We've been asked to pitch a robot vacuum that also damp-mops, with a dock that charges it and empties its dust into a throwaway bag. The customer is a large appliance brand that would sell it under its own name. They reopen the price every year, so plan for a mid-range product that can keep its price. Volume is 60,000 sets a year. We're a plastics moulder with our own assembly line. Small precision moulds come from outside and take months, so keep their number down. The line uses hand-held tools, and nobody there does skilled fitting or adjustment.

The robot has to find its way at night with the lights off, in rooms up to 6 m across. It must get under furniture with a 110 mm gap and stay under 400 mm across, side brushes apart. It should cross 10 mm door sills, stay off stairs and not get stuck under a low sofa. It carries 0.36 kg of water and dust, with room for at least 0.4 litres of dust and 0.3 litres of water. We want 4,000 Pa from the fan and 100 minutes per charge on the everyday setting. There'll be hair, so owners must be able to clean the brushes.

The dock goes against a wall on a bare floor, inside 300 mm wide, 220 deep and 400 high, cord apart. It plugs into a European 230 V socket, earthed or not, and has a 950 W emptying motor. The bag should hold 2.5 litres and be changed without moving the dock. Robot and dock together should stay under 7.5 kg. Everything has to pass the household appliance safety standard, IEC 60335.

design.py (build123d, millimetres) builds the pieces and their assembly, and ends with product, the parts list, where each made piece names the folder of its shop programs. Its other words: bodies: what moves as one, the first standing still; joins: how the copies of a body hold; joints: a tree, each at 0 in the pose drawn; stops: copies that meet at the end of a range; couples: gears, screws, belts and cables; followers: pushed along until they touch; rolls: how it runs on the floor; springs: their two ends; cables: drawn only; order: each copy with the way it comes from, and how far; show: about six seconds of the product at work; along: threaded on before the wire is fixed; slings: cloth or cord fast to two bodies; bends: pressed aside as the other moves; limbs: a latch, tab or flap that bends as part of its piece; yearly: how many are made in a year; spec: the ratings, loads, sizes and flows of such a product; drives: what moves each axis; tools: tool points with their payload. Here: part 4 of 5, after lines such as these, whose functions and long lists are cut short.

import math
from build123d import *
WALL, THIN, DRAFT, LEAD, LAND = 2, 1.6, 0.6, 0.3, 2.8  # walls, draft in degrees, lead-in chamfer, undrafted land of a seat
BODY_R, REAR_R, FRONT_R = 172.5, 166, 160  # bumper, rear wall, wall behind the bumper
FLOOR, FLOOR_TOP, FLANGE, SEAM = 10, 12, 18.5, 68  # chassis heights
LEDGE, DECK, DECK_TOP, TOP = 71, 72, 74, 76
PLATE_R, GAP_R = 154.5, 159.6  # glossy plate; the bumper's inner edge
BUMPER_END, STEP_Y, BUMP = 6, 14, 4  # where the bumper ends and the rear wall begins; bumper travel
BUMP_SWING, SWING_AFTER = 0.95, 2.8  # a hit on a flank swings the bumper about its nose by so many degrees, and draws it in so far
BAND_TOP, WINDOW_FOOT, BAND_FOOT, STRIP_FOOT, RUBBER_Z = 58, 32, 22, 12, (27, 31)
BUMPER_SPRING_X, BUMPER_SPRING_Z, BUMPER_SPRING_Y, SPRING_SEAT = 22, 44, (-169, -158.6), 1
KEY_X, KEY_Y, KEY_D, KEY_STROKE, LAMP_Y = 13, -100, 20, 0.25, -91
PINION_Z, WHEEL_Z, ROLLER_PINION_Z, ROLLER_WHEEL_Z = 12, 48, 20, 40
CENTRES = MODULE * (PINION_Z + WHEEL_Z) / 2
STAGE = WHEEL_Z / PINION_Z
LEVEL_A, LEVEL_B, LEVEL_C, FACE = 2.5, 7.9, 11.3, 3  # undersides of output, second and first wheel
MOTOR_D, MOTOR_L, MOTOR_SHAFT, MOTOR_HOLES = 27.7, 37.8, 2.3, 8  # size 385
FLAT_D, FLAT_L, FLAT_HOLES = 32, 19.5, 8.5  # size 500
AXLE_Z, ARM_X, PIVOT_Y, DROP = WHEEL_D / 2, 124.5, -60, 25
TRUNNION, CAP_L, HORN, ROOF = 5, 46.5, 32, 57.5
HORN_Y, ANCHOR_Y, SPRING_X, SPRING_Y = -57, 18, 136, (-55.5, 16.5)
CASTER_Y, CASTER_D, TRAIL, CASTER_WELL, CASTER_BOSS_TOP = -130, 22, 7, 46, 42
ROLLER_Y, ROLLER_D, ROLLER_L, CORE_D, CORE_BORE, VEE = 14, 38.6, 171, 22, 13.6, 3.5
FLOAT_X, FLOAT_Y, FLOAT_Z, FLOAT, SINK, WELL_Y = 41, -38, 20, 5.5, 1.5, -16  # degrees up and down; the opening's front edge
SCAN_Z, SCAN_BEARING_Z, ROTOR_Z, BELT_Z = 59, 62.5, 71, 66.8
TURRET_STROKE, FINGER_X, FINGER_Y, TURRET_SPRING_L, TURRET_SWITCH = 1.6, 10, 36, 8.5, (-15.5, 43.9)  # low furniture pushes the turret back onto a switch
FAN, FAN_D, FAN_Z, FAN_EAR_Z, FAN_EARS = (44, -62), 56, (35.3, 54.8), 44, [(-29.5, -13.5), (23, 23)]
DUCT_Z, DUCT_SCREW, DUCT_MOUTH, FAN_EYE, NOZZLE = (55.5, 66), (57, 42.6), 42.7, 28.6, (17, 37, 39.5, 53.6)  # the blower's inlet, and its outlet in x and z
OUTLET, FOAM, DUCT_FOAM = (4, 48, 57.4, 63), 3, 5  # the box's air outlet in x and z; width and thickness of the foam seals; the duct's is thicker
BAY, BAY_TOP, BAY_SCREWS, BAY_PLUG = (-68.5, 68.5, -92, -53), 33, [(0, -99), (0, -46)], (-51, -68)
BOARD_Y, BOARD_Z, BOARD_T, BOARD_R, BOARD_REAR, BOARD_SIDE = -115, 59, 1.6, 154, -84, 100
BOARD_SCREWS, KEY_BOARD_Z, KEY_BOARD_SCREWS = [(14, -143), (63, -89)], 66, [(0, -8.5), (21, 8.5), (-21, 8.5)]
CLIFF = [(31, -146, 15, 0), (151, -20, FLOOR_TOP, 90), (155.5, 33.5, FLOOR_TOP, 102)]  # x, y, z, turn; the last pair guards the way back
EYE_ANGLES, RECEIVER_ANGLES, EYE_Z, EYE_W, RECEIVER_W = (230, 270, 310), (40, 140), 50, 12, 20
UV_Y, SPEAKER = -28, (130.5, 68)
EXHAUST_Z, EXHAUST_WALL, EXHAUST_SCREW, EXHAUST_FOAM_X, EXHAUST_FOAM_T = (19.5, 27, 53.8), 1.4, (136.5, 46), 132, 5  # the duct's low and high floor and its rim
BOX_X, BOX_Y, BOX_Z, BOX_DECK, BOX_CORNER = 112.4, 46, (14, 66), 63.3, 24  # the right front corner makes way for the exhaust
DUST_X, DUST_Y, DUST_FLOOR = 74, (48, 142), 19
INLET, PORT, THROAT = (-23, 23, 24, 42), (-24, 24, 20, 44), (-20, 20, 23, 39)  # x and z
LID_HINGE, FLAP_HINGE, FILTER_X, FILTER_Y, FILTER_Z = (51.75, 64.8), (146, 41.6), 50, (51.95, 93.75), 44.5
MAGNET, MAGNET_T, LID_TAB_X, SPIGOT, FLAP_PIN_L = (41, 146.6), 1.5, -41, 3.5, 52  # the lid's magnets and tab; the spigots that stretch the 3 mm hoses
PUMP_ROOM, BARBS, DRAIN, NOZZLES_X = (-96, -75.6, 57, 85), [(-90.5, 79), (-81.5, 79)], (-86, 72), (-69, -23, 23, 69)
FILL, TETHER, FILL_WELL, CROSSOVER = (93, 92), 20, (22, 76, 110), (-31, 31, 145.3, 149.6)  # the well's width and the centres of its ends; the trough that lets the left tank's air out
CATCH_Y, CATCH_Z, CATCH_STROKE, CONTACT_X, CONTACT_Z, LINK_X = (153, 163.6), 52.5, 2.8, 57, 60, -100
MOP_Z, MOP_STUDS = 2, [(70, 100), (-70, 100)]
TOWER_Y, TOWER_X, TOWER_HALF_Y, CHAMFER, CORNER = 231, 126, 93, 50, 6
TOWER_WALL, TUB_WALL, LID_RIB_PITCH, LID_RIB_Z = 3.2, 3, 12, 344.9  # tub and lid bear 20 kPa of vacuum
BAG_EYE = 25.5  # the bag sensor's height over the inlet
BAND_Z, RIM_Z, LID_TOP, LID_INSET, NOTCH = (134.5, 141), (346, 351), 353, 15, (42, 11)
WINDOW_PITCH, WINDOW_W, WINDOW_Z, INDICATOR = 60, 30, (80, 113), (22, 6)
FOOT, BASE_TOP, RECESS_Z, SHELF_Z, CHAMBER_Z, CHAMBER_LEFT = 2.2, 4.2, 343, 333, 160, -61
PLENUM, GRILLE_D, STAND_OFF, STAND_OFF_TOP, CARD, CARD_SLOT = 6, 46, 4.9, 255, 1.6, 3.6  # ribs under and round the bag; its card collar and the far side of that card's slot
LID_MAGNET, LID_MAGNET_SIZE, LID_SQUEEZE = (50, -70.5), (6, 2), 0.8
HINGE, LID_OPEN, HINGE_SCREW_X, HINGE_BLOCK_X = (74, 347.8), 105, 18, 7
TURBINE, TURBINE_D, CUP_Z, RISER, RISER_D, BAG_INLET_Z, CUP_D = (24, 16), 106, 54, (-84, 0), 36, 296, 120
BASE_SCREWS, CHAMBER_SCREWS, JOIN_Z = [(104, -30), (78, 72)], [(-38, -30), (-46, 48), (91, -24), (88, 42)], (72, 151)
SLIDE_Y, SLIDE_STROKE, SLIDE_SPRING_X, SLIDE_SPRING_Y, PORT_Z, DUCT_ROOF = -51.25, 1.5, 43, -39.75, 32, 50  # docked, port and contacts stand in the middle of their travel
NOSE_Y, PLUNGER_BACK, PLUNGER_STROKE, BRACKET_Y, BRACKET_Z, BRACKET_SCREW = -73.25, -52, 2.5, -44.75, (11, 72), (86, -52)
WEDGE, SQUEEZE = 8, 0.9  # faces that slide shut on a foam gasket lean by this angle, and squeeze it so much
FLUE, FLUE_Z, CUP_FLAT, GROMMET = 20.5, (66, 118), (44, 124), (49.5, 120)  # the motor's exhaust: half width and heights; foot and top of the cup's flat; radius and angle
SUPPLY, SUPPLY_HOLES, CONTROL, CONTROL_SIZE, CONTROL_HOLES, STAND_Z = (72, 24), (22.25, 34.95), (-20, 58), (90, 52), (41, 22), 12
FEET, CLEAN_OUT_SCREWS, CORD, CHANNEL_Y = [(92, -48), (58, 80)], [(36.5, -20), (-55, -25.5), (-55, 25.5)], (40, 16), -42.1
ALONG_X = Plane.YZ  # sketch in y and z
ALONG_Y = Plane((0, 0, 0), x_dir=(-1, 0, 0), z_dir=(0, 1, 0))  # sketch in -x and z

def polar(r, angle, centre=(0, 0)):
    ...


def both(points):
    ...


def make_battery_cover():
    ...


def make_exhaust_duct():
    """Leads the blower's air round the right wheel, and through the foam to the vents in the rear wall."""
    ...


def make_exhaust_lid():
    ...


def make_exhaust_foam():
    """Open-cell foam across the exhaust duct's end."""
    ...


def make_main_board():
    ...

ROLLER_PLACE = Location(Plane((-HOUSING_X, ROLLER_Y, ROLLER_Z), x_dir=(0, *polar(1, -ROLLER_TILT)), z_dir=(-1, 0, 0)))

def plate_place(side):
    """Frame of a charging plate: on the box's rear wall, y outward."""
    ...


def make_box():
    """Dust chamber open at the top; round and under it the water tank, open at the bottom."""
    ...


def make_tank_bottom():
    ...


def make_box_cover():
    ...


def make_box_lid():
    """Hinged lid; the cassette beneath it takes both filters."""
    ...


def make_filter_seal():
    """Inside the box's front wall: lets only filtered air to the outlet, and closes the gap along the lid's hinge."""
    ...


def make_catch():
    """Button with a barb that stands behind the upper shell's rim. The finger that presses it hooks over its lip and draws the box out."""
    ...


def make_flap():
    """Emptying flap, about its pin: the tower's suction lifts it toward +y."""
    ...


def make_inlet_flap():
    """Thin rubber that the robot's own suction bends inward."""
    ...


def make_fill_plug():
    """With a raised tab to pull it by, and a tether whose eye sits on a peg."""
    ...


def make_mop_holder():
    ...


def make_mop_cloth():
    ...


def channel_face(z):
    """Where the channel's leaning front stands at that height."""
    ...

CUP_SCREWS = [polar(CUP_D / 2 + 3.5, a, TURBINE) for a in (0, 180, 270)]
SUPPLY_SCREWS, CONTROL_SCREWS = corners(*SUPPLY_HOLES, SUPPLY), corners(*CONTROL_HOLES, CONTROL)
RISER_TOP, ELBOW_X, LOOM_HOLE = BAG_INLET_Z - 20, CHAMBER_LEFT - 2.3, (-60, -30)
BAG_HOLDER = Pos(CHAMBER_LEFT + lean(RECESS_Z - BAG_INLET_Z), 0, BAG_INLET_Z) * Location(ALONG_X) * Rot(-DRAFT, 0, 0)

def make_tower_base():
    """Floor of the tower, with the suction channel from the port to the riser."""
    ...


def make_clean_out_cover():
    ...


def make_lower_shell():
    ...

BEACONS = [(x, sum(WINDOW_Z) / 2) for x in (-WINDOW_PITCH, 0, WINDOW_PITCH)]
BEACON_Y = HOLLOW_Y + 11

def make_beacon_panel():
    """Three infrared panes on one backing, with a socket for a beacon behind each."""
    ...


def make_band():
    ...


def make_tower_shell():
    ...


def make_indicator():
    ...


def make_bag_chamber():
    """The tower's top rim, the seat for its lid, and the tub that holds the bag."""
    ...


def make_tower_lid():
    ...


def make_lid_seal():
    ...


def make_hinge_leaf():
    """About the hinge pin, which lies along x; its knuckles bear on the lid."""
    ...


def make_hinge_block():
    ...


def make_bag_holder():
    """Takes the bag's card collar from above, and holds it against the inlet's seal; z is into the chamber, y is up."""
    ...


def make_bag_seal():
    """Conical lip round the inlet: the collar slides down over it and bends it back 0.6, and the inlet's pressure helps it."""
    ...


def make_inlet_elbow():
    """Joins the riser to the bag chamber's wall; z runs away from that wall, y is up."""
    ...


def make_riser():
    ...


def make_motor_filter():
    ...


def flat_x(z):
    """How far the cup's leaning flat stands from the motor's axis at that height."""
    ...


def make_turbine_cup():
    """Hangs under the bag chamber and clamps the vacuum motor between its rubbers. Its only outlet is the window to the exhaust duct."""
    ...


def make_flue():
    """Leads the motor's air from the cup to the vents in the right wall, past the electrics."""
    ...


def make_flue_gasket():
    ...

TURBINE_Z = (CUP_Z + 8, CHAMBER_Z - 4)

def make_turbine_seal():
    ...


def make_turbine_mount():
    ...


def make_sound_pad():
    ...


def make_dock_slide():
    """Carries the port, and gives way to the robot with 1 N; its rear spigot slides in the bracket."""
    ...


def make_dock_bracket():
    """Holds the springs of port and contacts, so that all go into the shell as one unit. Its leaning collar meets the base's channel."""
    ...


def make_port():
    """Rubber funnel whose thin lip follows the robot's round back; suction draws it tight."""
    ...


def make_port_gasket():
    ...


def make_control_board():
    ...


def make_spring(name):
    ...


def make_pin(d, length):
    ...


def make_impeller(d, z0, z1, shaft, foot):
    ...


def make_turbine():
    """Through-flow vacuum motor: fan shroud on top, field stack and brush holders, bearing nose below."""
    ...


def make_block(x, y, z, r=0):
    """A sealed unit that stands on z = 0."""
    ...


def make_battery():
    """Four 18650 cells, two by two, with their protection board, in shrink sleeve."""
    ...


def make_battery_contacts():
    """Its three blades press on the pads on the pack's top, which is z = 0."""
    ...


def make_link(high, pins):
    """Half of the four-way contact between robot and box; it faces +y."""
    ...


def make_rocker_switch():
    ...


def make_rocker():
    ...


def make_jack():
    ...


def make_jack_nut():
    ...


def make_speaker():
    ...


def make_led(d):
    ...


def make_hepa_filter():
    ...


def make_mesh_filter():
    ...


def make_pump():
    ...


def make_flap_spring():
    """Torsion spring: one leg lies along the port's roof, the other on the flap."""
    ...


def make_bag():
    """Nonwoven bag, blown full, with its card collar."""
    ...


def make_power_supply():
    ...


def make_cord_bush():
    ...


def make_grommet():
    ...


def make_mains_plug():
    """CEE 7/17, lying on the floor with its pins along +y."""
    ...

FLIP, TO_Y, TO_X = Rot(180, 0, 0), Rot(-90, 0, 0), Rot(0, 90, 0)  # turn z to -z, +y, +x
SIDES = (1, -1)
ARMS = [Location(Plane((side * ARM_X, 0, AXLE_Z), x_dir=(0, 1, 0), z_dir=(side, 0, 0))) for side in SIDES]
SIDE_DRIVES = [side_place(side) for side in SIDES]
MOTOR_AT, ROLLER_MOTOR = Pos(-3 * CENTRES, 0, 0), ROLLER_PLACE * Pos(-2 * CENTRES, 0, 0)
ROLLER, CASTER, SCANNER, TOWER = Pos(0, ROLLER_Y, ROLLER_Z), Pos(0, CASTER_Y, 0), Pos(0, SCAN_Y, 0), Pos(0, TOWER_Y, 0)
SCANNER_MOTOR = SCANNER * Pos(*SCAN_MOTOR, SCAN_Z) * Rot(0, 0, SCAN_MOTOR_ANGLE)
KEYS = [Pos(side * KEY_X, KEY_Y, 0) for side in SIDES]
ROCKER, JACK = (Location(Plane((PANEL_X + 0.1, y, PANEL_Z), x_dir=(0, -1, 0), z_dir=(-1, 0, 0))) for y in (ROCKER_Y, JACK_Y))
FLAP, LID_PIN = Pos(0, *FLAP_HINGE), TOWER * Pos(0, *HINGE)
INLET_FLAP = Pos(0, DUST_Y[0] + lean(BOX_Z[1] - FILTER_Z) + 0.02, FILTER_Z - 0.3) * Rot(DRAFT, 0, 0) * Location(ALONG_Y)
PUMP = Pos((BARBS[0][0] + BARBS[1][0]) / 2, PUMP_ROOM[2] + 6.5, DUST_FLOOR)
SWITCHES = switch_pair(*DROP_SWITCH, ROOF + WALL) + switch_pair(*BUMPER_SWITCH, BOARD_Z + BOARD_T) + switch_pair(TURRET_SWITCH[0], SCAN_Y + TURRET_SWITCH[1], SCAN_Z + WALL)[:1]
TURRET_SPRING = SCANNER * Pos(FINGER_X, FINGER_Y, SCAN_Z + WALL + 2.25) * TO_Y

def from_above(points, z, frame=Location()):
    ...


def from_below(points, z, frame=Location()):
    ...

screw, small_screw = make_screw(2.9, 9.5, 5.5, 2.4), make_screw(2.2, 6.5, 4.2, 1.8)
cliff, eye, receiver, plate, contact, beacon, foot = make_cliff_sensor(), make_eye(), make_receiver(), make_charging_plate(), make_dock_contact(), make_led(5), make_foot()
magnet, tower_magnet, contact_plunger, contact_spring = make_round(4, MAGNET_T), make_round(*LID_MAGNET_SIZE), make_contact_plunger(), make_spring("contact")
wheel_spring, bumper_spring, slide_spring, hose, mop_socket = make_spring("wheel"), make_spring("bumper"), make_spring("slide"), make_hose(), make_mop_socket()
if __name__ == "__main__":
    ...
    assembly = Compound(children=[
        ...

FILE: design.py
        *[Pos(*p, z) * screw for p, z in ((DUCT_SCREW, DUCT_Z[0] + WALL), (EXHAUST_SCREW, EXHAUST_Z[2]))],  # Duct screw
        Location() * make_exhaust_duct(),  # Exhaust duct-1
        Location() * make_exhaust_lid(),  # Exhaust duct lid-1
        Pos(EXHAUST_FOAM_X, 0) * Location(ALONG_X) * make_exhaust_foam(),  # Exhaust foam-1
        Pos(0, (BAY[2] + BAY[3]) / 2, FLOOR_TOP + 1) * make_battery(),  # Battery-1
        Pos(*BAY_PLUG, BAY_TOP - 0.4) * make_battery_contacts(),  # Battery contacts-1
        Location() * make_battery_cover(),  # Battery cover-1
        *[p * screw for p in from_below(BAY_SCREWS, FLOOR)],  # Battery cover screw
        Pos(0, BOARD_Y, BOARD_Z) * make_main_board(),  # Main board-1
        *[p * screw for p in from_above(both(BOARD_SCREWS), BOARD_Z + BOARD_T)],  # Board screw
        *[Location((side * x, y, z), (0, 0, side * turn)) * cliff for side in SIDES for x, y, z, turn in CLIFF],  # Cliff sensor
        *[Rot(0, 0, a) * Pos(FRONT_R - 1.7, 0) * eye for a in EYE_ANGLES],  # Obstacle sensor
        *[Rot(0, 0, a) * Pos(REAR_R - 1.7, 0, (EYE_Z + SEAM) / 2) * Rot(turn, 0, 0) * receiver for a, turn in zip(RECEIVER_ANGLES, (0, 180))],  # Dock receiver
        Pos(0, UV_Y, FLOOR_TOP) * make_block(48, 13, 6, 1),  # UV lamp-1
        Pos(*SPEAKER, FLOOR_TOP) * make_speaker(),  # Speaker-1
        ROCKER * make_rocker_switch(),  # Power switch-1
        ROCKER * make_rocker(),  # Power switch rocker-1
        JACK * make_jack(),  # Charging socket-1
        JACK * Pos(0, 0, -WALL - 0.13) * make_jack_nut(),  # Charging socket nut-1
        Pos(LINK_X, BOX_Y - 0.1) * make_link(SEAM - BAND_TOP, True),  # Spring contacts-1
        # Box
        Location() * make_box(),  # Box-1
        Location() * make_tank_bottom(),  # Tank bottom-1
        Location() * make_box_cover(),  # Box cover-1
        Location() * make_box_lid(),  # Box lid-1
        Pos(0, DUST_Y[0] + 0.1) * Location(ALONG_Y) * make_filter_seal(),  # Filter seal-1
        *[Pos(*MAGNET, z) * magnet for z in (BOX_DECK, LID_HINGE[1] + 0.3)],  # Lid magnet
        Pos(0, 0, FILTER_Z + 1.5) * make_hepa_filter(),  # HEPA filter-1
        Pos(0, 0, FILTER_Z) * make_mesh_filter(),  # Mesh filter-1
        Location() * make_catch(),  # Catch-1
        Pos(0, 158, PORT[3] + WALL) * make_spring("catch"),  # Catch spring-1
        FLAP * make_flap(),  # Emptying flap-1
        FLAP * Pos(-FLAP_PIN_L / 2, 0, 0) * TO_X * make_pin(1.5, FLAP_PIN_L),  # Flap pin-1
        FLAP * make_flap_spring(),  # Flap spring-1
        INLET_FLAP * make_inlet_flap(),  # Inlet flap-1
        Pos(*FILL, BOX_DECK) * make_fill_plug(),  # Fill plug-1
        PUMP * make_pump(),  # Pump-1
        *[p * hose for p in from_above(BARBS, DUST_FLOOR)],  # Hose
        Pos(LINK_X, BOX_Y + 0.1) * Rot(0, 0, 180) * make_link(BOX_Z[1] - BAND_TOP, False),  # Contact pads-1
        *[plate_place(side) * Pos(0, 0, BOX_Z[1] - 0.6) * plate for side in SIDES],  # Charging plate
        *[p * mop_socket for p in from_above(MOP_STUDS, 6)],  # Mop socket
        Location() * make_mop_holder(),  # Mop holder-1
        Pos(0, 0, MOP_Z - 2) * make_mop_cloth(),  # Mop cloth-1
        # Tower
        TOWER * make_tower_base(),  # Tower base-1
        *[p * foot for p in from_above(both(FEET), FOOT, TOWER)],  # Foot
        *[p * screw for p in from_below(both(BASE_SCREWS), JOIN_Z[0] - WALL, TOWER)],  # Base screw
        TOWER * make_clean_out_cover(),  # Clean-out cover-1
        *[p * small_screw for p in from_below(CLEAN_OUT_SCREWS, FOOT, TOWER)],  # Clean-out screw
        TOWER * Pos(*SUPPLY, STAND_Z) * make_power_supply(),  # Power supply-1
        TOWER * Pos(*CONTROL, STAND_Z) * make_control_board(),  # Control board-1
        *[p * screw for p in from_above(SUPPLY_SCREWS + CONTROL_SCREWS, STAND_Z + BOARD_T, TOWER)],  # Tower board screw
        TOWER * make_lower_shell(),  # Lower shell-1
        TOWER * make_beacon_panel(),  # Beacon panel-1
        *[TOWER * Pos(x, BEACON_Y, z) * Rot(90, 0, 0) * beacon for x, z in BEACONS],  # Beacon
        TOWER * make_dock_slide(),  # Dock slide-1

        TOWER * make_port(),  # Port-1
        TOWER * make_dock_bracket(),  # Dock bracket-1
        *[p * screw for p in from_below(both([BRACKET_SCREW]), BRACKET_Z[1] - WALL, TOWER)],  # Bracket screw
        TOWER * Pos(0, channel_face(PORT_Z) - FOAM + SQUEEZE, PORT_Z) * Rot(-WEDGE, 0, 0) * Location(ALONG_Y) * make_port_gasket(),  # Port gasket-1
        *[TOWER * Pos(side * CONTACT_X, 0, CONTACT_Z) * contact_plunger for side in SIDES],  # Contact plunger
        *[TOWER * Pos(side * CONTACT_X, PLUNGER_BACK, CONTACT_Z) * TO_Y * contact_spring for side in SIDES],  # Contact spring
        *[TOWER * Pos(side * CONTACT_X, NOSE_Y, CONTACT_Z) * contact for side in SIDES],  # Dock contact
        *[TOWER * Pos(side * SLIDE_SPRING_X, SLIDE_Y + WALL, PORT_Z) * TO_Y * slide_spring for side in SIDES],  # Slide spring
        TOWER * Pos(CORD[0], TOWER_HALF_Y + 0.42, CORD[1]) * TO_Y * make_cord_bush(),  # Cord bushing-1
        TOWER * Pos(CORD[0], TOWER_HALF_Y + 110) * make_mains_plug(),  # Mains plug-1
        TOWER * make_band(),  # Band-1
        TOWER * make_tower_shell(),  # Tower shell-1
        TOWER * Pos(0, -TOWER_HALF_Y, BAND_Z[1]) * make_indicator(),  # Indicator-1
        TOWER * Pos(0, 9 - TOWER_HALF_Y, BAND_Z[1] + INDICATOR[1] / 2) * Rot(90, 0, 0) * make_led(3),  # Indicator lamp-1
        TOWER * make_bag_chamber(),  # Bag chamber-1
        *[p * screw for p in from_below(CHAMBER_SCREWS, JOIN_Z[1] - WALL, TOWER)],  # Chamber screw
        TOWER * Location(Plane((ELBOW_X, 0, BAG_INLET_Z), x_dir=(0, -1, 0), z_dir=(-1, 0, 0))) * make_inlet_elbow(),  # Inlet elbow-1
        TOWER * Pos(*RISER, DUCT_ROOF + WALL) * make_riser(),  # Riser-1
        TOWER * BAG_HOLDER * make_bag_holder(),  # Bag holder-1
        TOWER * BAG_HOLDER * make_bag_seal(),  # Bag seal-1
        TOWER * Pos(ELBOW_X - 3, 0, BAG_INLET_Z + BAG_EYE - 3) * make_block(6, 14, 6),  # Bag sensor-1
        TOWER * make_bag(),  # Dust bag-1
        TOWER * Pos(0, 0, CHAMBER_Z + TUB_WALL + PLENUM) * make_motor_filter(),  # Motor filter-1
        TOWER * Pos(*TURBINE) * make_turbine(),  # Vacuum motor-1
        TOWER * Pos(*TURBINE) * make_impeller(96, TURBINE_Z[1] - 14, TURBINE_Z[1] - 3, 8, TURBINE_Z[0] + 3.1),  # Vacuum motor rotor-1
        TOWER * Pos(*TURBINE) * make_turbine_seal(),  # Motor seal-1
        TOWER * Pos(*TURBINE) * make_turbine_mount(),  # Motor mount-1
        TOWER * Pos(*TURBINE) * make_turbine_cup(),  # Motor cup-1
        TOWER * Pos(*TURBINE, CUP_Z + WALL) * make_sound_pad(),  # Sound pad-1
        TOWER * Pos(*polar(*GROMMET, TURBINE), CUP_Z) * make_grommet(),  # Motor grommet-1
        TOWER * Pos(*TURBINE) * make_flue(),  # Motor duct-1
        TOWER * Pos(*TURBINE) * Pos(flat_x(sum(FLUE_Z) / 2) + FOAM - SQUEEZE, 0, sum(FLUE_Z) / 2) * Rot(0, WEDGE, 0) * Pos(-FOAM, 0, 0) * Location(ALONG_X) * make_flue_gasket(),  # Motor duct gasket-1
        *[p * screw for p in from_below(CUP_SCREWS, JOIN_Z[1] - WALL, TOWER)],  # Motor cup screw
        TOWER * make_tower_lid(),  # Tower lid-1
        TOWER * Pos(0, 0, RECESS_Z) * make_lid_seal(),  # Lid seal-1
        *[p * tower_magnet for z in (RECESS_Z - LID_MAGNET_SIZE[1], RECESS_Z + 0.1) for p in from_above(both([LID_MAGNET]), z, TOWER)],  # Tower magnet
        LID_PIN * make_hinge_leaf(),  # Hinge leaf-1
        LID_PIN * make_hinge_block(),  # Hinge block-1
        LID_PIN * Pos(-14, 0, 0) * TO_X * make_pin(3, 28),  # Hinge pin-1
        *[p * small_screw for p in from_below(both([(HINGE_SCREW_X, HINGE[0] - 3)]), RECESS_Z + 0.6, TOWER)],  # Hinge leaf screw
        *[p * small_screw for p in from_below(both([(4, HINGE[0] - 1.5)]), SHELF_Z + 3, TOWER)],  # Hinge block screw
    ])


# ---- The product
def at(place, *point):
    return list((place * Pos(*point)).position) if point else list(place.position)


def way(place, *direction):
    return [round(a - b, 6) for a, b in zip(at(place, *direction), at(place))]


def copies(name, *numbers):
    return [f"{name}-{n}" for n in numbers]


def run(name, first, last):
    return copies(name, *range(first, last + 1))


def one(*names):
    return [f"{name}-1" for name in names]


def made(material, finish, *names, **more):
    return {n: {"folder": n.lower().replace(" ", "_").replace("-", "_"), "material": material, "finish": finish, **more} for n in names}


def bought(name, material, finish, grams, **more):
    return {"bought": name, "material": material, "finish": finish, "grams": grams, **more}


def standard(size, *names):
    return {n: {"bought": size} for n in names}


def brushed(piece, name, grams, shaft_grams, holes, thread, pitch):
    threads = [{"male": False, "d": thread, "pitch": pitch, "from": [0, y, 0], "to": [0, y, -3.5]} for y in (holes, -holes)]
    return {piece: bought(name, "steel", "zinc steel", grams, threads=threads), f"{piece} rotor": bought(name, "steel", "steel", shaft_grams)}


def hinge(name, on, point, axis, **more):
    return {"name": name, "type": "hinge", "on": on, "moves": name, "at": list(point), "axis": list(axis), **more}


def slide(name, on, point, axis, stroke, back=0, **more):
    return {"name": name, "type": "slide", "on": on, "moves": name, "at": list(point), "axis": list(axis), "range": [-back, stroke], **more}


def put(names, side, travel=30, **more):
    return {"put": names, "from": list(side), "travel": travel, **more}


def group(name, first, *steps):
    return {"group": name, "steps": [{"put": first}, *steps]}


UP, DOWN, FRONT, REAR, RIGHT, LEFT = (0, 0, 1), (0, 0, -1), (0, -1, 0), (0, 1, 0), (1, 0, 0), (-1, 0, 0)
BLACK, SATIN, GLOSS, SMOKE, WHITE = "black plastic", "#232327 plastic", "#060608 plastic", "#39404e plastic", "white plastic"
HANDS = ("right", "left")
SWITCH_NAMES = ["right drop switch", "left drop switch", "right bumper switch", "left bumper switch", "turret switch"]
MICROSWITCH, TACT = "subminiature microswitch with lever, 13 x 6, 3 A", "SMD click switch 6 x 6, 5 high, 12 V 50 mA, 1.6 N"
ROCKER_SWITCH, SOCKET = "miniature rocker switch 15 x 10.5, cut-out 13.5 x 8.5, 1-pole, 6 A", "DC barrel socket, panel 3.5 x 1.35, M8, 24 V 1 A"
BLOWER, VACUUM = "brushless blower motor 14.4 V 30 W, 5000 Pa at 34000 rpm, with scroll and driver", "vacuum motor 230 V 950 W, double insulated, with thermostat and thermal fuse"

pieces = {
    **made("PC-ABS V0", SATIN, "Chassis", "Battery cover"),
    **made("ABS", SATIN, "Upper shell", "Bumper cap", "Bumper strip", "Tower lid"),
    **made("ABS", GLOSS, "Key bezel"),
    **made("PC", GLOSS, "Top plate", "Key", "Beacon panel", "Turret guard", "Turret cap"),
    **made("PC", "#2b2b31 plastic", "Bumper band"),
    **made("PC", "#c9c4d6 plastic", "Indicator"),
    **made("foam", "#f2d422 foam", "Transit strip"),
    **made("card", "white card", "Pull tab"),
    **made("ABS", BLACK, "Right wheel arm", "Left wheel arm", "Right wheel carrier", "Left wheel carrier", "Motor cap", "Wheel hub",
           "Roller housing", "Roller gear case", "Roller tube", "Roller end", "Scanner base", "Scanner rotor", "Scanner hood", "Inlet frame", "Emptying flap",
           "Dock slide", "Contact plunger", "Inlet elbow", "Riser", "Bag holder"),
    **made("ABS", "grey plastic", "Roller guard", "Fan duct", "Fan duct lid", "Exhaust duct", "Exhaust duct lid"),
    **made("ABS", SMOKE, "Box", "Tank bottom", "Box cover", "Box lid", "Mop holder"),
    **made("acetal (POM)", WHITE, "Cluster gear", "Roller cluster gear", "Scanner pulley", "Bearing cap", "Pivot clamp"),
    **made("acetal (POM)", BLACK, "Arm cover", "Side gear case", "Side gear lid", "Roller gear cover", "Catch"),
    **made("PA6", WHITE, "Pinion", "Side pinion", "Output gear", "Roller gear", "Brush hub"),
    **made("PA6", BLACK, "Caster fork", "Caster roller", "Hinge leaf", "Hinge block"),
    **made("TPE", "#303030 rubber", "Tyre"),
    **made("rubber EPDM", "black rubber", "Bumper rubber", "Roller blade", "Port", "Motor seal", "Motor mount", "Bag seal", "Fill plug", "Mop socket"),
    **made("rubber NR", "black rubber", "Inlet flap", "Bellows", "Scraper lip"),
    **made("foam", "dark grey foam", "Blower seal", "Duct seal", "Inlet seal", "Filter seal", "Exhaust foam", "Port gasket", "Motor duct gasket", "Lid seal", "Sound pad", "Motor filter"),
    **made("felt", "#3f74c8 felt", "Mop cloth"),
    **made("brass C260", "nickel", "Charging plate", "Dock contact"),
    **made("cold-heading steel C10C", "zinc steel", "Caster stem"),
    **made("spring steel", "steel", "Wheel spring", "Bumper spring", "Slide spring", "Contact spring", "Turret spring"),
    **made("stainless steel 304", "stainless steel", "Catch spring"),
    **made("FR4", "green circuit board", "Main board", "Key board", "Control board"),
    **made("ABS V0", SATIN, "Tower base", "Lower shell", "Tower shell", "Bag chamber", "Dock bracket", "Motor duct"),
    **made("ABS V0", "#f07a1e plastic", "Band"),
    **made("PC", "clear", "Clean-out cover"),
    **made("PP V0", BLACK, "Motor cup"),
    **standard("TAPPING 2.9x9.5", "Shell screw", "Carrier screw", "Wheel screw", "Brush screw", "Pivot screw", "Scanner screw", "Blower screw", "Duct screw", "Battery cover screw", "Board screw",
               "Base screw", "Tower board screw", "Chamber screw", "Motor cup screw", "Bracket screw"),
    **standard("TAPPING 2.2x6.5", "Key board screw", "Strip screw", "Arm cover screw", "Motor cap screw", "Side drive screw", "Roller case screw", "Roller cover screw", "Range finder screw",
               "Turret screw", "Clean-out screw", "Hinge leaf screw", "Hinge block screw"),
    **standard("ISO7045 M2.5x5", "Motor screw"), **standard("ISO7045 M2x5", "Flat motor screw"),  # bought with a locking patch
    **standard("ISO2338 2x14", "Gear pin", "Roller gear pin"), **standard("ISO2338 3x20", "Caster axle"), **standard("FOOT 8x2.2", "Foot"), **standard("MAGNET 4x1.5", "Lid magnet"),
    **standard("MAGNET 6x2", "Tower magnet"),  # each pair pulls with 5 N
    "Turret washer": bought("large washer 2.7 x 8 x 0.8, DIN 9021", "steel", "zinc steel", 0.3),
    "Roller pin": bought("half-length grooved pin 3 x 16, ISO 8745", "steel", "steel", 0.9), "Hinge pin": bought("centre-grooved pin 3 x 28, ISO 8743", "steel", "zinc steel", 1.5),
    **standard("BEARING 6800", "Output bearing inner", "Output bearing outer"), **standard("BEARING 683", "Idle bearing inner", "Idle bearing outer"),
    **standard("BEARING 6805", "Scanner bearing inner", "Scanner bearing outer"),
    **brushed("Wheel motor", "brushed DC motor 385, 14.4 V 10 W, knurled shaft, with eight-pole Hall encoder", 77, 3, MOTOR_HOLES, 2.5, 0.45),
    **brushed("Roller motor", "brushed DC motor 385, 14.4 V 10 W, 9500 rpm, knurled shaft", 74, 1.6, MOTOR_HOLES, 2.5, 0.45),
    **brushed("Side motor", "brushed DC motor 500, 14.4 V 1.5 W, 8000 rpm, knurled shaft", 44, 0.7, FLAT_HOLES, 2, 0.4),
    **brushed("Scanner motor", "brushed DC motor 300, 5 V 0.3 W, 4000 rpm, knurled shaft", 21, 0.5, FLAT_HOLES, 2, 0.4),
    "Blower": bought(BLOWER, "PBT", BLACK, 105), "Blower impeller": bought(BLOWER, "PBT", WHITE, 20),
    "Vacuum motor": bought(VACUUM, "steel", "zinc steel", 940), "Vacuum motor rotor": bought(VACUUM, "aluminium", "aluminium", 60),
    "Microswitch": bought(MICROSWITCH, "PBT", BLACK, 0.5), "Microswitch lever": bought(MICROSWITCH, "stainless steel 301", "stainless steel", 0.1),
    "Key switch": bought(TACT, "PA6", BLACK, 0.2), "Key switch plunger": bought(TACT, "PA6", BLACK, 0.03),
    "Power switch": bought(ROCKER_SWITCH, "PA6", BLACK, 1.6), "Power switch rocker": bought(ROCKER_SWITCH, "PA6", BLACK, 0.3),
    "Charging socket": bought(SOCKET, "PA6", BLACK, 1, threads=[{"male": True, "d": 8, "pitch": 0.75, "from": [0, 0, -12], "to": [0, 0, 0]}]),
    "Charging socket nut": bought(SOCKET, "brass", "nickel", 0.6, threads=[{"male": False, "d": 8, "pitch": 0.75, "from": [0, 0, -1.8], "to": [0, 0, 0]}]),
    "Battery": bought("lithium-ion battery pack 4S 18650, 14.4 V 3200 mAh, with protection board, thermistor and contact pads", "lithium-ion cells", "#1f5fd0 plastic", 205),
    "Battery contacts": bought("spring-blade battery connector, 3-way, 24 V 8 A", "PBT", BLACK, 1.5),
    "Range finder": bought("laser triangulation range module 5 V 1 W, 0.05 to 8 m", "PC", BLACK, 14),
    "Sending coil": bought("inductive power coil 5 V 1.5 W with infrared data receiver", "copper", "copper", 9),
    "Receiving coil": bought("inductive pick-up coil 5 V 1.5 W with infrared data sender", "copper", "copper", 2),
    "Index sensor": bought("slotted light barrier 3.3 V, 2.6 mm gap", "PC", BLACK, 0.3),
    "Scanner belt": bought("round drive belt 1.5 mm, endless, 190 long", "rubber NBR", "black rubber", 0.4, flexible=True),  # stretched to 214
    "Tuft": bought("nylon bristle tuft, 73 long", "nylon", "#8b8d96 plastic", 0.4, flexible=True),
    "Bristle strip": bought("nylon bristle strip brush with T-foot, 11 high, 159 long", "nylon", "grey plastic", 2, flexible=True),
    "Cliff sensor": bought("infrared reflex cliff sensor 3.3 V in a rubber boot", "rubber", "black rubber", 1.5),
    "Obstacle sensor": bought("time-of-flight distance sensor module 3.3 V", "PC", BLACK, 1.5),
    "Dock receiver": bought("side-looking infrared receiver module 38 kHz, 3.3 V", "PC", GLOSS, 1.5),
    "UV lamp": bought("UV-C LED module 14.4 V 1 W with quartz window", "aluminium", "#b9a8e6 plastic", 8),
    "Speaker": bought("mylar voice speaker, 28 across, 8 ohm, 0.5 W", "steel", "zinc steel", 5.5),
    "Spring contacts": bought("spring-pin connector, 4-way, 24 V 2 A", "PBT", BLACK, 1), "Contact pads": bought("pad connector for spring pins, 4-way, 24 V 2 A", "PBT", BLACK, 0.8),
    "Pump": bought("micro diaphragm water pump 5 V 0.5 W with check valve", "ABS", WHITE, 14),
    "Hose": bought("silicone hose 3 x 4.6", "silicone", "clear", 0.2),
    "HEPA filter": bought("pleated HEPA filter 100 x 42 x 10 with foam edge and pull ribbon", "filter paper", "white paper", 8), "Mesh filter": bought("mesh filter 100 x 42 in a soft frame with pull tab", "TPE", "grey plastic", 3),
    "Flap pin": bought("stainless steel pin 1.5 x 52", "stainless steel 304", "stainless steel", 0.7),
    "Flap spring": bought("torsion spring, wire 0.3, 2.8 outside", "stainless steel 301", "stainless steel", 0.1, flexible=True),
    "Dust bag": bought("nonwoven dust bag 3 l with card collar", "fabric", "white fabric", 22),
    "Bag sensor": bought("infrared reflex sensor 24 V, open collector", "PC", BLACK, 1),  # sees the bag's collar
    "Power supply": bought("switching power supply board 3 x 2 inch, 230 V to 24 V 1.25 A, 30 W, with fuse", "circuit board", "green circuit board", 68),
    "Beacon": bought("infrared LED 5 mm, 940 nm, 1.4 V 50 mA, 0.07 W", "epoxy", "clear", 0.3), "Indicator lamp": bought("white LED 3 mm, 3 V 20 mA, 0.06 W", "epoxy", "clear", 0.15),
    "Cord bushing": bought("strain relief bushing, hole 11.1 x 10, round cord 6", "PA6", BLACK, 1.4),
    "Motor grommet": bought("rubber grommet for a 9 mm hole in a 2 mm wall, bore 4.6", "rubber", "black rubber", 0.3),
    "Mains plug": bought("mains plug CEE 7/17, 250 V 10 A, with 1.5 m cord 2 x 0.75 mm2", "PVC", BLACK, 95),
}

bodies = {"chassis": one("Chassis")}
joints, stops, couples, followers, springs, drives, joins, modules = [], [], [], [], [], [], [], []


def gear_train(name, carrier, n, place, motor, pinion):
    """Bodies, joints and couples of the three stages behind output number n."""
    second, first, axis = f"Cluster gear-{2 * n - 1}", f"Cluster gear-{2 * n}", RIGHT if n < 3 else UP
    chain = [(name, f"Output gear-{n}"), (f"{name} second gear", second), (f"{name} first gear", first), (f"{name} motor", pinion)]
    bodies.update({chain[1][0]: [second], chain[2][0]: [first], chain[3][0]: [pinion, f"{motor[0]} rotor-{motor[1]}"]})
    joints.extend(hinge(body, carrier, at(place, -k * CENTRES, 0, LEVEL_A), axis) for k, (body, _) in enumerate(chain))
    couples.extend({"follows": b[0], "drive": a[0], "ratio": -STAGE, "between": [b[1], a[1]]} for a, b in zip(chain, chain[1:]))
    joins.append([pinion, f"{motor[0]} rotor-{motor[1]}", "press"])


for n, (hand, side, arm_place, side_drive) in enumerate(zip(HANDS, SIDES, ARMS, SIDE_DRIVES), 1):
    arm, carrier, out, inward = f"{hand.title()} wheel arm-1", f"{hand.title()} wheel carrier-1", (side, 0, 0), (-side, 0, 0)
    pair, side_pair = (2 * n - 1, 2 * n), (2 * n + 3, 2 * n + 4)
    bodies[f"{hand} arm"] = [arm, f"Arm cover-{n}", f"Motor cap-{n}", f"Wheel motor-{n}", f"Output bearing outer-{n}", *run("Arm cover screw", 4 * n - 3, 4 * n),
                             *copies("Motor cap screw", *pair), *copies("Motor screw", *pair), *copies("Gear pin", *pair)]
    bodies[f"{hand} wheel"] = [f"Output gear-{n}", f"Output bearing inner-{n}", f"Wheel hub-{n}", f"Tyre-{n}", f"Wheel screw-{n}"]
    bodies[f"{hand} brush"] = [f"Output gear-{n + 2}", f"Brush hub-{n}", f"Brush screw-{n}", *run("Tuft", 3 * n - 2, 3 * n)]
    bodies[f"{hand} key"] = [f"Key-{n}", f"Key switch plunger-{n}"]
    bodies[f"{hand} contact"] = [f"Contact plunger-{n}", f"Dock contact-{n}"]
    joints.append(hinge(f"{hand} arm", "chassis", at(arm_place, PIVOT_Y, 0, 0), LEFT, range=[0, DROP], lifted=True))
    gear_train(f"{hand} wheel", f"{hand} arm", n, arm_place, ("Wheel motor", n), f"Pinion-{n}")
    gear_train(f"{hand} brush", "chassis", n + 2, side_drive, ("Side motor", n), f"Side pinion-{n}")
    joints.append(slide(f"{hand} key", "chassis", at(KEYS[n - 1], 0, 0, DECK_TOP), DOWN, KEY_STROKE, holds_by=[f"Key switch plunger-{n}", f"Key switch-{n}"]))
    stops += [{"joint": f"{hand} arm", "at": end, "between": [arm, carrier]} for end in (0, DROP)]
    stops += [{"joint": f"{hand} key", "at": end, "between": [f"Key switch plunger-{n}", f"Key switch-{n}"]} for end in (0, KEY_STROKE)]
    springs += [{"copy": f"Wheel spring-{n}", "from": [f"{hand} arm", [side * SPRING_X, SPRING_Y[0], AXLE_Z + HORN]], "to": ["chassis", [side * SPRING_X, SPRING_Y[1], AXLE_Z + HORN]]},
                {"copy": f"Bumper spring-{n}", "from": ["bumper", [side * BUMPER_SPRING_X, BUMPER_SPRING_Y[0], BUMPER_SPRING_Z]], "to": ["chassis", [side * BUMPER_SPRING_X, BUMPER_SPRING_Y[1], BUMPER_SPRING_Z]]},
                {"copy": f"Slide spring-{n}", "from": ["dock slide", at(TOWER, side * SLIDE_SPRING_X, SLIDE_Y + WALL, PORT_Z)], "to": ["tower", at(TOWER, side * SLIDE_SPRING_X, SLIDE_SPRING_Y, PORT_Z)]},
                {"copy": f"Contact spring-{n}", "from": [f"{hand} contact", at(TOWER, side * CONTACT_X, PLUNGER_BACK, CONTACT_Z)], "to": ["tower", at(TOWER, side * CONTACT_X, BRACKET_Y, CONTACT_Z)]}]
    drives += [{"joint": f"{hand} wheel", "by": [f"Wheel motor-{n}", f"Wheel motor rotor-{n}"], "rated": 0.3, "peak": 0.6, "speed": 485},
               {"joint": f"{hand} brush", "by": [f"Side motor-{n}", f"Side motor rotor-{n}"], "rated": 0.045, "peak": 0.15, "speed": 750}]
    joins += [*([f"Gear pin-{k}", arm, "press"] for k in pair), *([f"Gear pin-{k}", f"Side gear case-{n}", "press"] for k in side_pair),
              [f"Output bearing outer-{n}", arm, "press"], [f"Output bearing inner-{n}", f"Output gear-{n}", "press"], [f"Tyre-{n}", f"Wheel hub-{n}", "overmould"],
              [f"Side gear lid-{n}", f"Side gear case-{n}", "weld"], *([t, f"Brush hub-{n}", "glue"] for t in run("Tuft", 3 * n - 2, 3 * n)),
              [f"Microswitch-{n}", carrier, "press"], [f"Microswitch-{n + 2}", "Main board-1", "solder"], [f"Key switch-{n}", "Key board-1", "solder"], [f"Key-{n}", f"Key switch plunger-{n}", "press"],
              [f"Roller end-{n}", "Roller tube-1", "glue"], [f"Dock contact-{n}", f"Contact plunger-{n}", "glue"], [f"Tower magnet-{n}", "Bag chamber-1", "glue"], [f"Tower magnet-{n + 2}", "Tower lid-1", "glue"]]
    modules += [
        group(f"{hand} tyre", [f"Wheel hub-{n}"], {"put": [f"Tyre-{n}"], "in_place": "poured"}),  # injected over the hub
        group(f"{hand} wheel module", [arm], put(copies("Gear pin", *pair), out), put([f"Output bearing inner-{n}", f"Output bearing outer-{n}"], out),
              put([f"Wheel motor-{n}", f"Wheel motor rotor-{n}"], inward), put(copies("Motor screw", *pair), out), put([f"Pinion-{n}"], out), put([f"Output gear-{n}"], out),
              *(put([g], out) for g in copies("Cluster gear", *pair)), put([f"Arm cover-{n}"], out), put(run("Arm cover screw", 4 * n - 3, 4 * n), out),
              put([f"Motor cap-{n}"], inward, 60), put(copies("Motor cap screw", *pair), out), put([f"@{hand} tyre"], inward), put([f"Wheel screw-{n}"], inward)),
        group(f"{hand} side lid", [f"Side gear lid-{n}"], put([f"Side motor-{n}", f"Side motor rotor-{n}"], UP), put(copies("Flat motor screw", *pair), DOWN), put([f"Side pinion-{n}"], DOWN)),
        group(f"{hand} side drive", [f"Side gear case-{n}"], put(copies("Gear pin", *side_pair), UP), put([f"Output gear-{n + 2}"], UP),
              *(put([g], UP) for g in copies("Cluster gear", *side_pair)), put([f"@{hand} side lid"], UP)),
        group(f"{hand} contact", [f"Contact plunger-{n}"], put([f"Dock contact-{n}"], FRONT, 40), put([f"Contact spring-{n}"], REAR)),
        group(f"{hand} side brush", [f"Brush hub-{n}"], put(run("Tuft", 3 * n - 2, 3 * n), DOWN))]

for n, (name, place, pusher) in enumerate(zip(SWITCH_NAMES, SWITCHES, ("Right wheel arm-1", "Left wheel arm-1", "Bumper cap-1", "Bumper cap-1", "Turret guard-1")), 1):
    bodies[name] = [f"Microswitch lever-{n}"]
    joints.append(hinge(name, "chassis", at(place, -5.4, 5.3, 2.9), way(place, 0, 0, -1), range=[0, 10.5]))
    followers.append({"joint": name, "between": [f"Microswitch lever-{n}", pusher], "toward": -1})

bodies.update({
    "bumper": [*one("Bumper cap", "Bumper band", "Bumper rubber"), *run("Bumper strip", 1, 2), *run("Strip screw", 1, 4)],
    "transit strip": one("Transit strip", "Pull tab"),
    "power": one("Power switch rocker"), "turret": [*one("Turret guard", "Turret cap"), *run("Turret washer", 1, 3), *run("Turret screw", 1, 3)],
    "caster swivel": one("Caster fork", "Caster stem", "Caster axle"), "caster roller": one("Caster roller"),
    "float": [*one("Roller housing", "Roller guard", "Scraper lip", "Bellows", "Roller gear case", "Roller gear cover", "Roller motor", "Roller gear pin", "Bearing cap", "Idle bearing outer"), "Output bearing outer-3",
              *run("Roller case screw", 1, 2), *run("Roller cover screw", 1, 3), *run("Motor screw", 5, 6)],
    "roller": [*one("Roller gear", "Roller tube", "Roller pin", "Idle bearing inner"), "Output bearing inner-3", *run("Roller end", 1, 2), *run("Roller blade", 1, 3), *run("Bristle strip", 1, 3)],
    "roller gear": one("Roller cluster gear"), "roller motor": ["Pinion-3", "Roller motor rotor-1"],
    "scanner": [*one("Scanner rotor", "Scanner hood", "Scanner bearing outer", "Range finder", "Receiving coil"), *run("Range finder screw", 1, 2)],
    "scanner motor": one("Scanner pulley", "Scanner motor rotor"), "fan": one("Blower impeller"),
    "box": [*one("Box", "Tank bottom", "Box cover", "Catch spring", "Flap pin", "Flap spring", "Inlet flap", "Filter seal", "Lid magnet", "Fill plug", "Pump", "Contact pads", "Mop holder", "Mop cloth"), *run("Charging plate", 1, 2),
            *run("Hose", 1, 2), *run("Mop socket", 1, 2)],
    "box lid": [*one("Box lid", "HEPA filter", "Mesh filter"), "Lid magnet-2"], "catch": one("Catch"), "flap": one("Emptying flap"),
    "tower": [*one("Tower base", "Clean-out cover", "Power supply", "Control board", "Lower shell", "Beacon panel", "Cord bushing", "Mains plug", "Band", "Tower shell", "Indicator", "Indicator lamp",
                   "Bag chamber", "Inlet elbow", "Riser", "Bag holder", "Bag sensor", "Dust bag", "Motor filter", "Vacuum motor", "Motor seal", "Motor mount", "Motor cup", "Sound pad",
                   "Lid seal", "Hinge block", "Hinge pin", "Bag seal", "Motor grommet", "Motor duct", "Motor duct gasket", "Dock bracket", "Port gasket"),
              *run("Bracket screw", 1, 2), *run("Contact spring", 1, 2), *run("Tower magnet", 1, 2), *run("Foot", 1, 4), *run("Base screw", 1, 4), *run("Clean-out screw", 1, 3), *run("Tower board screw", 1, 8), *run("Beacon", 1, 3),
              *run("Slide spring", 1, 2), *run("Chamber screw", 1, 4), *run("Motor cup screw", 1, 3), *run("Hinge block screw", 1, 2)],
    "dock slide": one("Dock slide", "Port"),
    "tower fan": one("Vacuum motor rotor"), "tower lid": [*one("Tower lid", "Hinge leaf"), *run("Hinge leaf screw", 1, 2), *run("Tower magnet", 3, 4)]})

AWAY, BOX_OUT, FLAP_OPEN, BOX_LID_OPEN = 300, 130, 70, 96
joints += [
    slide("transit strip", "chassis", (0, -PLATE_R, TOP), UP, 40, loose=True),
    {"name": "bumper", "type": "turn-slide", "on": "chassis", "moves": "bumper", "at": [0, -BODY_R, BUMPER_SPRING_Z], "axis": list(REAR), "about": list(UP),
     "range": {"slide": [0, BUMP], "turn": [-BUMP_SWING, BUMP_SWING]}, "after": {"bumper.slide": SWING_AFTER}},
    slide("turret", "chassis", at(SCANNER, 0, 0, SCAN_Z + WALL), REAR, TURRET_STROKE),
    hinge("power", "chassis", at(ROCKER), way(ROCKER, 0, -1, 0), range=[0, 18], holds_by=one("Power switch rocker", "Power switch")),
    hinge("caster swivel", "chassis", at(CASTER), UP), hinge("caster roller", "caster swivel", at(CASTER, 0, TRAIL, CASTER_D / 2), RIGHT),
    hinge("float", "chassis", (0, FLOAT_Y, FLOAT_Z), RIGHT, range=[-SINK, FLOAT], lifted=True, holds_by="load"),  # the floor carries the roller
    hinge("roller", "float", at(ROLLER), RIGHT), hinge("roller gear", "float", at(ROLLER_PLACE, -CENTRES, 0, LEVEL_B), RIGHT), hinge("roller motor", "float", at(ROLLER_MOTOR), RIGHT),
    hinge("scanner", "chassis", at(SCANNER, 0, 0, BELT_Z), UP), hinge("scanner motor", "chassis", at(SCANNER_MOTOR), UP), hinge("fan", "chassis", (*FAN, FAN_Z[0]), UP),
    slide("tower", "chassis", (0, REAR_R, PORT_Z), REAR, AWAY, comes_out=True),  # the tower stands by itself and the robot drives off it
    slide("box", "chassis", (0, BOX_Y, PORT_Z), REAR, BOX_OUT, comes_out=True, after={"tower": AWAY, "catch": CATCH_STROKE}),
    slide("catch", "box", (0, 158, CATCH_Z), DOWN, CATCH_STROKE),
    hinge("box lid", "box", (0, *LID_HINGE), RIGHT, range=[0, BOX_LID_OPEN], after={"tower": AWAY, "catch": CATCH_STROKE, "box": BOX_OUT}, holds_by="hand"),  # its magnets keep it shut
    hinge("flap", "box", at(FLAP), RIGHT, range=[0, FLAP_OPEN], holds_by="load"),
    slide("dock slide", "tower", at(TOWER, 0, BRACKET_Y, PORT_Z), REAR, SLIDE_STROKE, SLIDE_STROKE),
    *(slide(f"{hand} contact", "tower", at(TOWER, side * CONTACT_X, PLUNGER_BACK, CONTACT_Z), REAR, PLUNGER_STROKE, PLUNGER_STROKE) for hand, side in zip(HANDS, SIDES)),
    hinge("tower fan", "tower", at(TOWER, *TURBINE, TURBINE_Z[1]), UP),
    hinge("tower lid", "tower", at(LID_PIN), LEFT, range=[0, LID_OPEN], holds_by="hand")]
stops += [{"joint": joint, "at": end, "between": one(a, b)} for joint, end, a, b in [
    ("bumper.slide", 0, "Bumper cap", "Upper shell"), ("bumper.slide", BUMP, "Bumper cap", "Upper shell"), ("turret", 0, "Turret guard", "Scanner base"), ("turret", TURRET_STROKE, "Turret guard", "Top plate"),
    ("float", -SINK, "Roller housing", "Chassis"), ("float", FLOAT, "Roller housing", "Chassis"),
    ("box", 0, "Box", "Chassis"), ("catch", 0, "Catch", "Box cover"), ("catch", CATCH_STROKE, "Catch", "Box"), ("box lid", 0, "Box lid", "Box"), ("box lid", BOX_LID_OPEN, "Box lid", "Box cover"),
    ("flap", 0, "Emptying flap", "Box"), ("dock slide", -SLIDE_STROKE, "Dock slide", "Lower shell"), ("dock slide", SLIDE_STROKE, "Dock slide", "Dock bracket"),
    ("tower lid", 0, "Tower lid", "Bag chamber"), ("tower lid", LID_OPEN, "Tower lid", "Bag chamber")]]
stops += [{"joint": f"{hand} contact", "at": end, "between": [f"Contact plunger-{n}", on]} for n, hand in enumerate(HANDS, 1) for end, on in ((-PLUNGER_STROKE, "Lower shell-1"), (PLUNGER_STROKE, "Dock bracket-1"))]
followers += [{"joint": "dock slide", "between": one("Port", "Box"), "toward": -1},
              *({"joint": f"{hand} contact", "between": [f"Dock contact-{n}", f"Charging plate-{n}"], "toward": -1} for n, hand in enumerate(HANDS, 1))]
couples += [{"follows": "roller gear", "drive": "roller", "ratio": -ROLLER_WHEEL_Z / ROLLER_PINION_Z, "between": one("Roller cluster gear", "Roller gear")},
            {"follows": "roller motor", "drive": "roller gear", "ratio": -STAGE, "between": ["Pinion-3", "Roller cluster gear-1"]},
            {"follows": "scanner motor", "drive": "scanner", "between": one("Scanner pulley", "Scanner rotor"), "belt": "Scanner belt-1"}]
springs += [{"copy": "Catch spring-1", "from": ["box", [0, 158, PORT[3] + WALL]], "to": ["catch", [0, 158, CATCH_Z]]},
            {"copy": "Turret spring-1", "from": ["turret", at(TURRET_SPRING)], "to": ["chassis", at(TURRET_SPRING, 0, 0, TURRET_SPRING_L)]},
            {"copy": "Flap spring-1", "from": ["box", at(FLAP, 1.85, 9, 2.35)], "to": ["flap", at(FLAP, -1.85, -0.45, -10)]}]
drives += [{"joint": "roller", "by": one("Roller motor", "Roller motor rotor"), "rated": 0.05, "peak": 0.2, "speed": 7100},
           {"joint": "scanner", "by": one("Scanner motor", "Scanner motor rotor"), "rated": 0.003, "peak": 0.012, "speed": 1800},
           {"joint": "fan", "by": one("Blower", "Blower impeller"), "rated": 0.006, "peak": 0.009, "speed": 204000},
           {"joint": "tower fan", "by": one("Vacuum motor", "Vacuum motor rotor"), "rated": 0.15, "peak": 0.4, "speed": 180000}]
joins += [[*one(a, b), how] for how, pairs in {
    "glue": [("Top plate", "Upper shell"), ("Key bezel", "Upper shell"), ("Pull tab", "Transit strip"), ("Bumper cap", "Bumper band"), ("Bumper rubber", "Bumper band"), ("Bellows", "Roller housing"),
             ("Bellows", "Inlet frame"), ("Inlet seal", "Inlet frame"), ("Scraper lip", "Roller guard"),
             ("Scanner hood", "Scanner rotor"), ("Sending coil", "Scanner base"), ("Receiving coil", "Scanner rotor"), ("Index sensor", "Scanner base"), ("Turret cap", "Turret guard"),
             ("Blower seal", "Fan duct"), ("Duct seal", "Fan duct"), ("Filter seal", "Box"), ("Lid magnet", "Box"), ("Battery contacts", "Chassis"),
             ("Scanner bearing inner", "Scanner base"), ("Scanner bearing outer", "Scanner rotor"),
             ("Mop cloth", "Mop holder"),  # hook-and-loop tape: it peels off to be washed
             ("UV lamp", "Chassis"), ("Speaker", "Chassis"), ("Spring contacts", "Chassis"), ("Contact pads", "Box"), ("Pump", "Box"),
             ("Inlet flap", "Box"), ("Flap pin", "Box"), ("Beacon panel", "Lower shell"), ("Port", "Dock slide"), ("Port gasket", "Dock bracket"),
             ("Motor duct", "Lower shell"), ("Motor duct gasket", "Motor duct"), ("Bag seal", "Bag chamber"),
             ("Indicator", "Tower shell"), ("Indicator lamp", "Indicator"), ("Inlet elbow", "Bag chamber"), ("Riser", "Inlet elbow"), ("Bag holder", "Bag chamber"), ("Bag sensor", "Bag chamber"), ("Lid seal", "Bag chamber")],
    "weld": [("Fan duct lid", "Fan duct"), ("Exhaust duct lid", "Exhaust duct"), ("Tank bottom", "Box"), ("Box cover", "Box")],
    "press": [("Caster stem", "Caster fork"), ("Roller gear pin", "Roller gear case"), ("Idle bearing outer", "Bearing cap"), ("Idle bearing inner", "Roller pin"),
              ("Power switch", "Chassis"), ("Cord bushing", "Lower shell"),  # both snap into their cut-outs by clips of their own
              ("Scanner pulley", "Scanner motor rotor"), ("HEPA filter", "Box lid"), ("Mesh filter", "Box lid"), ("Fill plug", "Box"),
              ("Hinge pin", "Hinge block"), ("Motor seal", "Vacuum motor"), ("Motor seal", "Motor cup"), ("Motor mount", "Motor cup"), ("Sound pad", "Motor cup"), ("Motor filter", "Bag chamber"),
              ("Motor grommet", "Motor cup")],
    "rests": [("Dust bag", "Motor filter")],  # and its collar slides down into the holder
    "snap": [("Roller guard", "Roller housing"), ("Caster axle", "Caster fork")]}.items() for a, b in pairs]
joins += [["Pinion-3", "Roller motor rotor-1", "press"], ["Output bearing outer-3", "Roller gear case-1", "press"], ["Output bearing inner-3", "Roller gear-1", "press"], ["Roller pin-1", "Roller end-2", "press"],
          ["Lid magnet-2", "Box lid-1", "glue"], ["Microswitch-5", "Scanner base-1", "press"], *([c, "Chassis-1", "press"] for c in run("Cliff sensor", 1, 6)),
          *([c, "Tower base-1", "glue"] for c in run("Foot", 1, 4)), *([c, "Beacon panel-1", "glue"] for c in run("Beacon", 1, 3)),
          *([c, on, how] for c in run("Mop socket", 1, 2) for on, how in (("Tank bottom-1", "glue"), ("Mop holder-1", "press"))),
          *([c, on, "press"] for c in run("Hose", 1, 2) for on in one("Pump", "Box"))]

order = [
    *modules,
    group("roller", one("Roller tube"), put(["Roller end-1"], LEFT), put(run("Roller blade", 1, 3) + run("Bristle strip", 1, 3), RIGHT, ROLLER_L), put(["Roller end-2"], RIGHT), put(one("Roller pin"), RIGHT),
          put(one("Idle bearing inner", "Idle bearing outer"), RIGHT), put(one("Bearing cap"), RIGHT)),
    group("guard", one("Roller guard"), put(one("Scraper lip"), DOWN)),
    group("roller module", one("Roller housing"), *(put([c], REAR) for c in one("Bellows", "Inlet frame", "Inlet seal")), put(["@roller"], DOWN, 50), put(["@guard"], DOWN), put(one("Roller gear case"), LEFT),
          put(run("Roller case screw", 1, 2), LEFT), put(one("Roller gear pin"), LEFT), put(copies("Output bearing inner", 3) + copies("Output bearing outer", 3), LEFT),
          {"put": one("Roller motor", "Roller motor rotor"), "path": [[13, 0, 0], [0, -20, 40]]}, put(run("Motor screw", 5, 6), LEFT), put(["Pinion-3"], LEFT), put(one("Roller gear"), LEFT),
          put(one("Roller cluster gear"), LEFT), put(one("Roller gear cover"), LEFT), put(run("Roller cover screw", 1, 3), LEFT)),
    group("caster roller", one("Caster roller"), put(one("Caster axle"), RIGHT)), group("caster", one("Caster fork"), put(["@caster roller"], DOWN)),
    group("scanner head", one("Scanner rotor"), put(one("Receiving coil"), DOWN), put(one("Scanner bearing inner", "Scanner bearing outer"), DOWN), put(one("Range finder"), UP),
          put(run("Range finder screw", 1, 2), UP), put(one("Scanner hood"), UP)),
    group("scanner", one("Scanner base"), put(one("Scanner motor", "Scanner motor rotor"), DOWN), put(run("Flat motor screw", 5, 6), UP), put(one("Scanner pulley", "Sending coil", "Index sensor"), UP),
          put(["@scanner head"], UP, 40), {"put": one("Scanner belt"), "in_place": "wound"},  # endless, and stretched over the head
          put(["Microswitch-5", "Microswitch lever-5"], UP), put(one("Turret guard"), UP, 50), put(run("Turret washer", 1, 3), DOWN), put(run("Turret screw", 1, 3), DOWN),
          put(one("Turret spring"), UP), put(one("Turret cap"), UP)),
    group("keys", one("Key board"), *(put([f"Key switch-{n}", f"Key switch plunger-{n}"], UP) for n in (1, 2))),
    group("top", one("Upper shell"), put(["@scanner"], DOWN, 50), put(run("Scanner screw", 1, 4), DOWN), put(["@keys"], DOWN), put(run("Key board screw", 1, 3), DOWN),
          put(run("Key", 1, 2), UP), put(one("Key bezel"), UP), put(one("Top plate"), UP)),
    group("duct", one("Fan duct"), put(one("Fan duct lid"), UP), put(one("Blower seal"), DOWN), put(one("Duct seal"), REAR)),
    group("blower", one("Exhaust duct"), put(one("Exhaust foam"), UP, 40), put(one("Exhaust duct lid"), UP), put(one("Blower", "Blower impeller"), FRONT)),
    group("board", one("Main board"), *(put([f"Microswitch-{n}", f"Microswitch lever-{n}"], UP) for n in (3, 4))),
    group("bumper", one("Bumper band"), put(one("Bumper cap"), UP), put(one("Bumper rubber"), FRONT)),
    group("box lid", one("Box lid"), put(["Lid magnet-2", "HEPA filter-1"], DOWN), put(one("Mesh filter"), DOWN)),
    group("flap", one("Emptying flap"), put(one("Flap spring"), UP), put(one("Flap pin"), RIGHT, 60)),
    group("pump", one("Pump"), put(run("Hose", 1, 2), REAR)),
    group("mop", one("Mop holder"), put(one("Mop cloth"), DOWN)),
    group("box", one("Box"), put(one("Tank bottom"), DOWN), put(run("Mop socket", 1, 2), DOWN), put(["@flap"], REAR), {"put": one("Inlet flap"), "path": [[0, 5, 0], [0, 0, 60]]},
          put(one("Filter seal"), UP), put(["@pump"], UP, 60), put(one("Catch spring"), UP, 60), put([*one("Contact pads", "Catch", "Lid magnet"), *run("Charging plate", 1, 2)], UP), put(["@box lid"], UP), put(one("Box cover"), UP), put(one("Fill plug"), UP)),
    group("transit strip", one("Transit strip"), put(one("Pull tab"), UP)),
    group("hinge", one("Hinge leaf"), put(one("Hinge block"), REAR), put(one("Hinge pin"), RIGHT, 40)),
    group("tower lid", one("Tower lid"), put(run("Tower magnet", 3, 4), DOWN), put(["@hinge"], DOWN), put(run("Hinge leaf screw", 1, 2), DOWN)),
    group("motor cup", one("Motor cup"), put(one("Motor grommet"), DOWN), put(one("Motor mount", "Sound pad"), UP, 110), put(one("Vacuum motor", "Vacuum motor rotor"), UP, 100), put(one("Motor seal"), UP)),

    group("chamber", one("Bag chamber"), put(one("Inlet elbow"), LEFT, 60), put(one("Bag sensor"), LEFT, 70), put(one("Riser"), DOWN), put(one("Motor filter"), UP, 200), put(one("Bag holder"), UP, 100),
          {"put": one("Bag seal"), "path": [[10, 0, 0], [0, 0, 100]]}, put([*one("Lid seal"), *run("Tower magnet", 1, 2)], UP), put(one("Dust bag"), way(BAG_HOLDER, 0, 1, 0), 200),
          put(["@tower lid"], UP), put(run("Hinge block screw", 1, 2), DOWN), put(["@motor cup"], DOWN), put(run("Motor cup screw", 1, 3), DOWN)),
    group("dock slide", one("Dock slide"), put(one("Port"), FRONT, 40), put(run("Slide spring", 1, 2), REAR)),
    group("dock", one("Dock bracket"), put(one("Port gasket"), REAR), *(put([f"@{name}"], FRONT) for name in ("dock slide", "right contact", "left contact"))),
    group("motor duct", one("Motor duct"), put(one("Motor duct gasket"), LEFT)),
    group("beacons", one("Beacon panel"), put(run("Beacon", 1, 3), REAR)),
    group("tower shell", one("Tower shell"), put(one("Indicator"), REAR), put(one("Indicator lamp"), REAR)),
    group("tower base", one("Tower base"), put(one("Power supply", "Control board"), UP, 80), put(run("Tower board screw", 1, 8), UP), put([*one("Clean-out cover"), *run("Foot", 1, 4)], DOWN),
          put(run("Clean-out screw", 1, 3), DOWN)),
    group("tower", one("Lower shell"), {"put": ["@beacons"], "path": [[0, 12, 0], [0, 0, -130]]}, {"put": ["@dock"], "path": [[0, 20, 0], [0, 0, -80]]}, put(run("Bracket screw", 1, 2), DOWN, 80),
          {"put": ["@motor duct"], "path": [[-3, 0, 0], [0, 0, -130]]}, put(one("Cord bushing"), REAR),
          put(one("Band"), UP), put(["@tower shell"], UP), put(["@chamber"], UP, 320), put(run("Chamber screw", 1, 4), DOWN, 160), put(["@tower base"], DOWN, 90), put(run("Base screw", 1, 4), DOWN, 90)),
    {"put": one("Chassis")},
    put([*run("Cliff sensor", 1, 6), *one("UV lamp", "Speaker", "Battery contacts")], UP, 70),
    put(one("Power switch", "Power switch rocker"), LEFT, 40), put(one("Charging socket"), LEFT, 40), {"put": one("Charging socket nut"), "path": [[11, 0, 0], [0, 0, 60]]},
    put(["@caster"], DOWN), put(one("Caster stem"), UP, 50),
    *(step for n, hand in enumerate(HANDS, 1) for step in (
        put([f"@{hand} wheel module"], UP, 80), put([f"{hand.title()} wheel carrier-1"], UP, 80), put(run("Carrier screw", 3 * n - 2, 3 * n), UP, 60),
        put([f"Microswitch-{n}", f"Microswitch lever-{n}"], UP), put([f"Wheel spring-{n}"], UP), put([f"@{hand} side drive"], UP, 70))),
    put(run("Side drive screw", 1, 4), UP, 60), put(["@roller module"], UP, 80), put(run("Pivot clamp", 1, 2), UP, 60), put(run("Pivot screw", 1, 2), UP, 60),
    put(["@blower"], UP, 60), put(run("Blower screw", 1, 2), UP), put(["@duct"], UP), put(run("Duct screw", 1, 2), UP, 60),
    put(["@board"], UP), put(run("Board screw", 1, 4), UP), put([*run("Obstacle sensor", 1, 3), *run("Dock receiver", 1, 2), *one("Spring contacts")], UP), put(run("Bumper spring", 1, 2), FRONT),
    put(["@box"], REAR, BOX_OUT), put(["@top"], UP, 50), put(run("Shell screw", 1, 6), DOWN, 60),
    {"put": ["@bumper"], "path": [[0, 0, 2.8], [0, -BODY_R - 10, 0]]},  # pushed straight onto its springs, then dropped behind its stops
    put(["Bumper strip-1"], DOWN), put(["Bumper strip-2"], DOWN), put(run("Strip screw", 1, 4), DOWN),
    put(one("Battery"), DOWN), put(one("Battery cover"), DOWN), put(run("Battery cover screw", 1, 2), DOWN),
    *(put([f"@{hand} side brush"], DOWN) for hand in HANDS), put(run("Brush screw", 1, 2), DOWN),
    put(["@mop"], DOWN), put(["@transit strip"], UP), put(["@tower"], REAR, 60), put(one("Mains plug"), UP, 40)]


RED, BLACK_CORE, SHEATH = ["red rubber"], ["black rubber"], ["grey rubber"]  # a sheath holds three to six thin cores
PAIR, MAINS, RIBBON = RED + BLACK_CORE, ["brown rubber", "blue rubber"], [WHITE] * 5


def leads(cores, d, points, start="chassis", end=None, across=(0, 0, 0), frame=Location()):
    """Cores side by side along the points. The body "end" carries the last two points; "across" leads a second core on to a terminal of its own."""
    places = [Vector(at(frame, *p)) for p in points]
    steps = [(b - a).normalized() for a, b in zip(places, places[1:])]
    ways = [(a + b).normalized() for a, b in zip(steps[:1] + steps, steps + steps[-1:])]
    beside = [Vector(FRONT if abs(ways[0].X) > 0.9 else RIGHT)]
    for ahead in ways:
        beside.append((beside[-1] - ahead * beside[-1].dot(ahead)).normalized())
    last = [i >= len(points) - 2 for i in range(len(points))]
    return [{"d": d, "finish": finish, "through": [[end if is_last and end else start, list(place + aside * d * (k - (len(cores) - 1) / 2) + Vector(across) * k * is_last), list(ahead)]
                                                   for place, ahead, aside, is_last in zip(places, ways, beside[1:], last)]} for k, finish in enumerate(cores)]


def loom(cores, d, points, across=(0, 0, 0)):
    """A branch of the right loom and its mirror image in the left."""
    return [core for side in SIDES for core in leads(cores, d, [(side * x, y, z) for x, y, z in points], across=(side * across[0], *across[1:]))]


def tower_leads(cores, d, points, end=None, across=(0, 0, 0)):
    return leads(cores, d, points, "tower", end, across, TOWER)
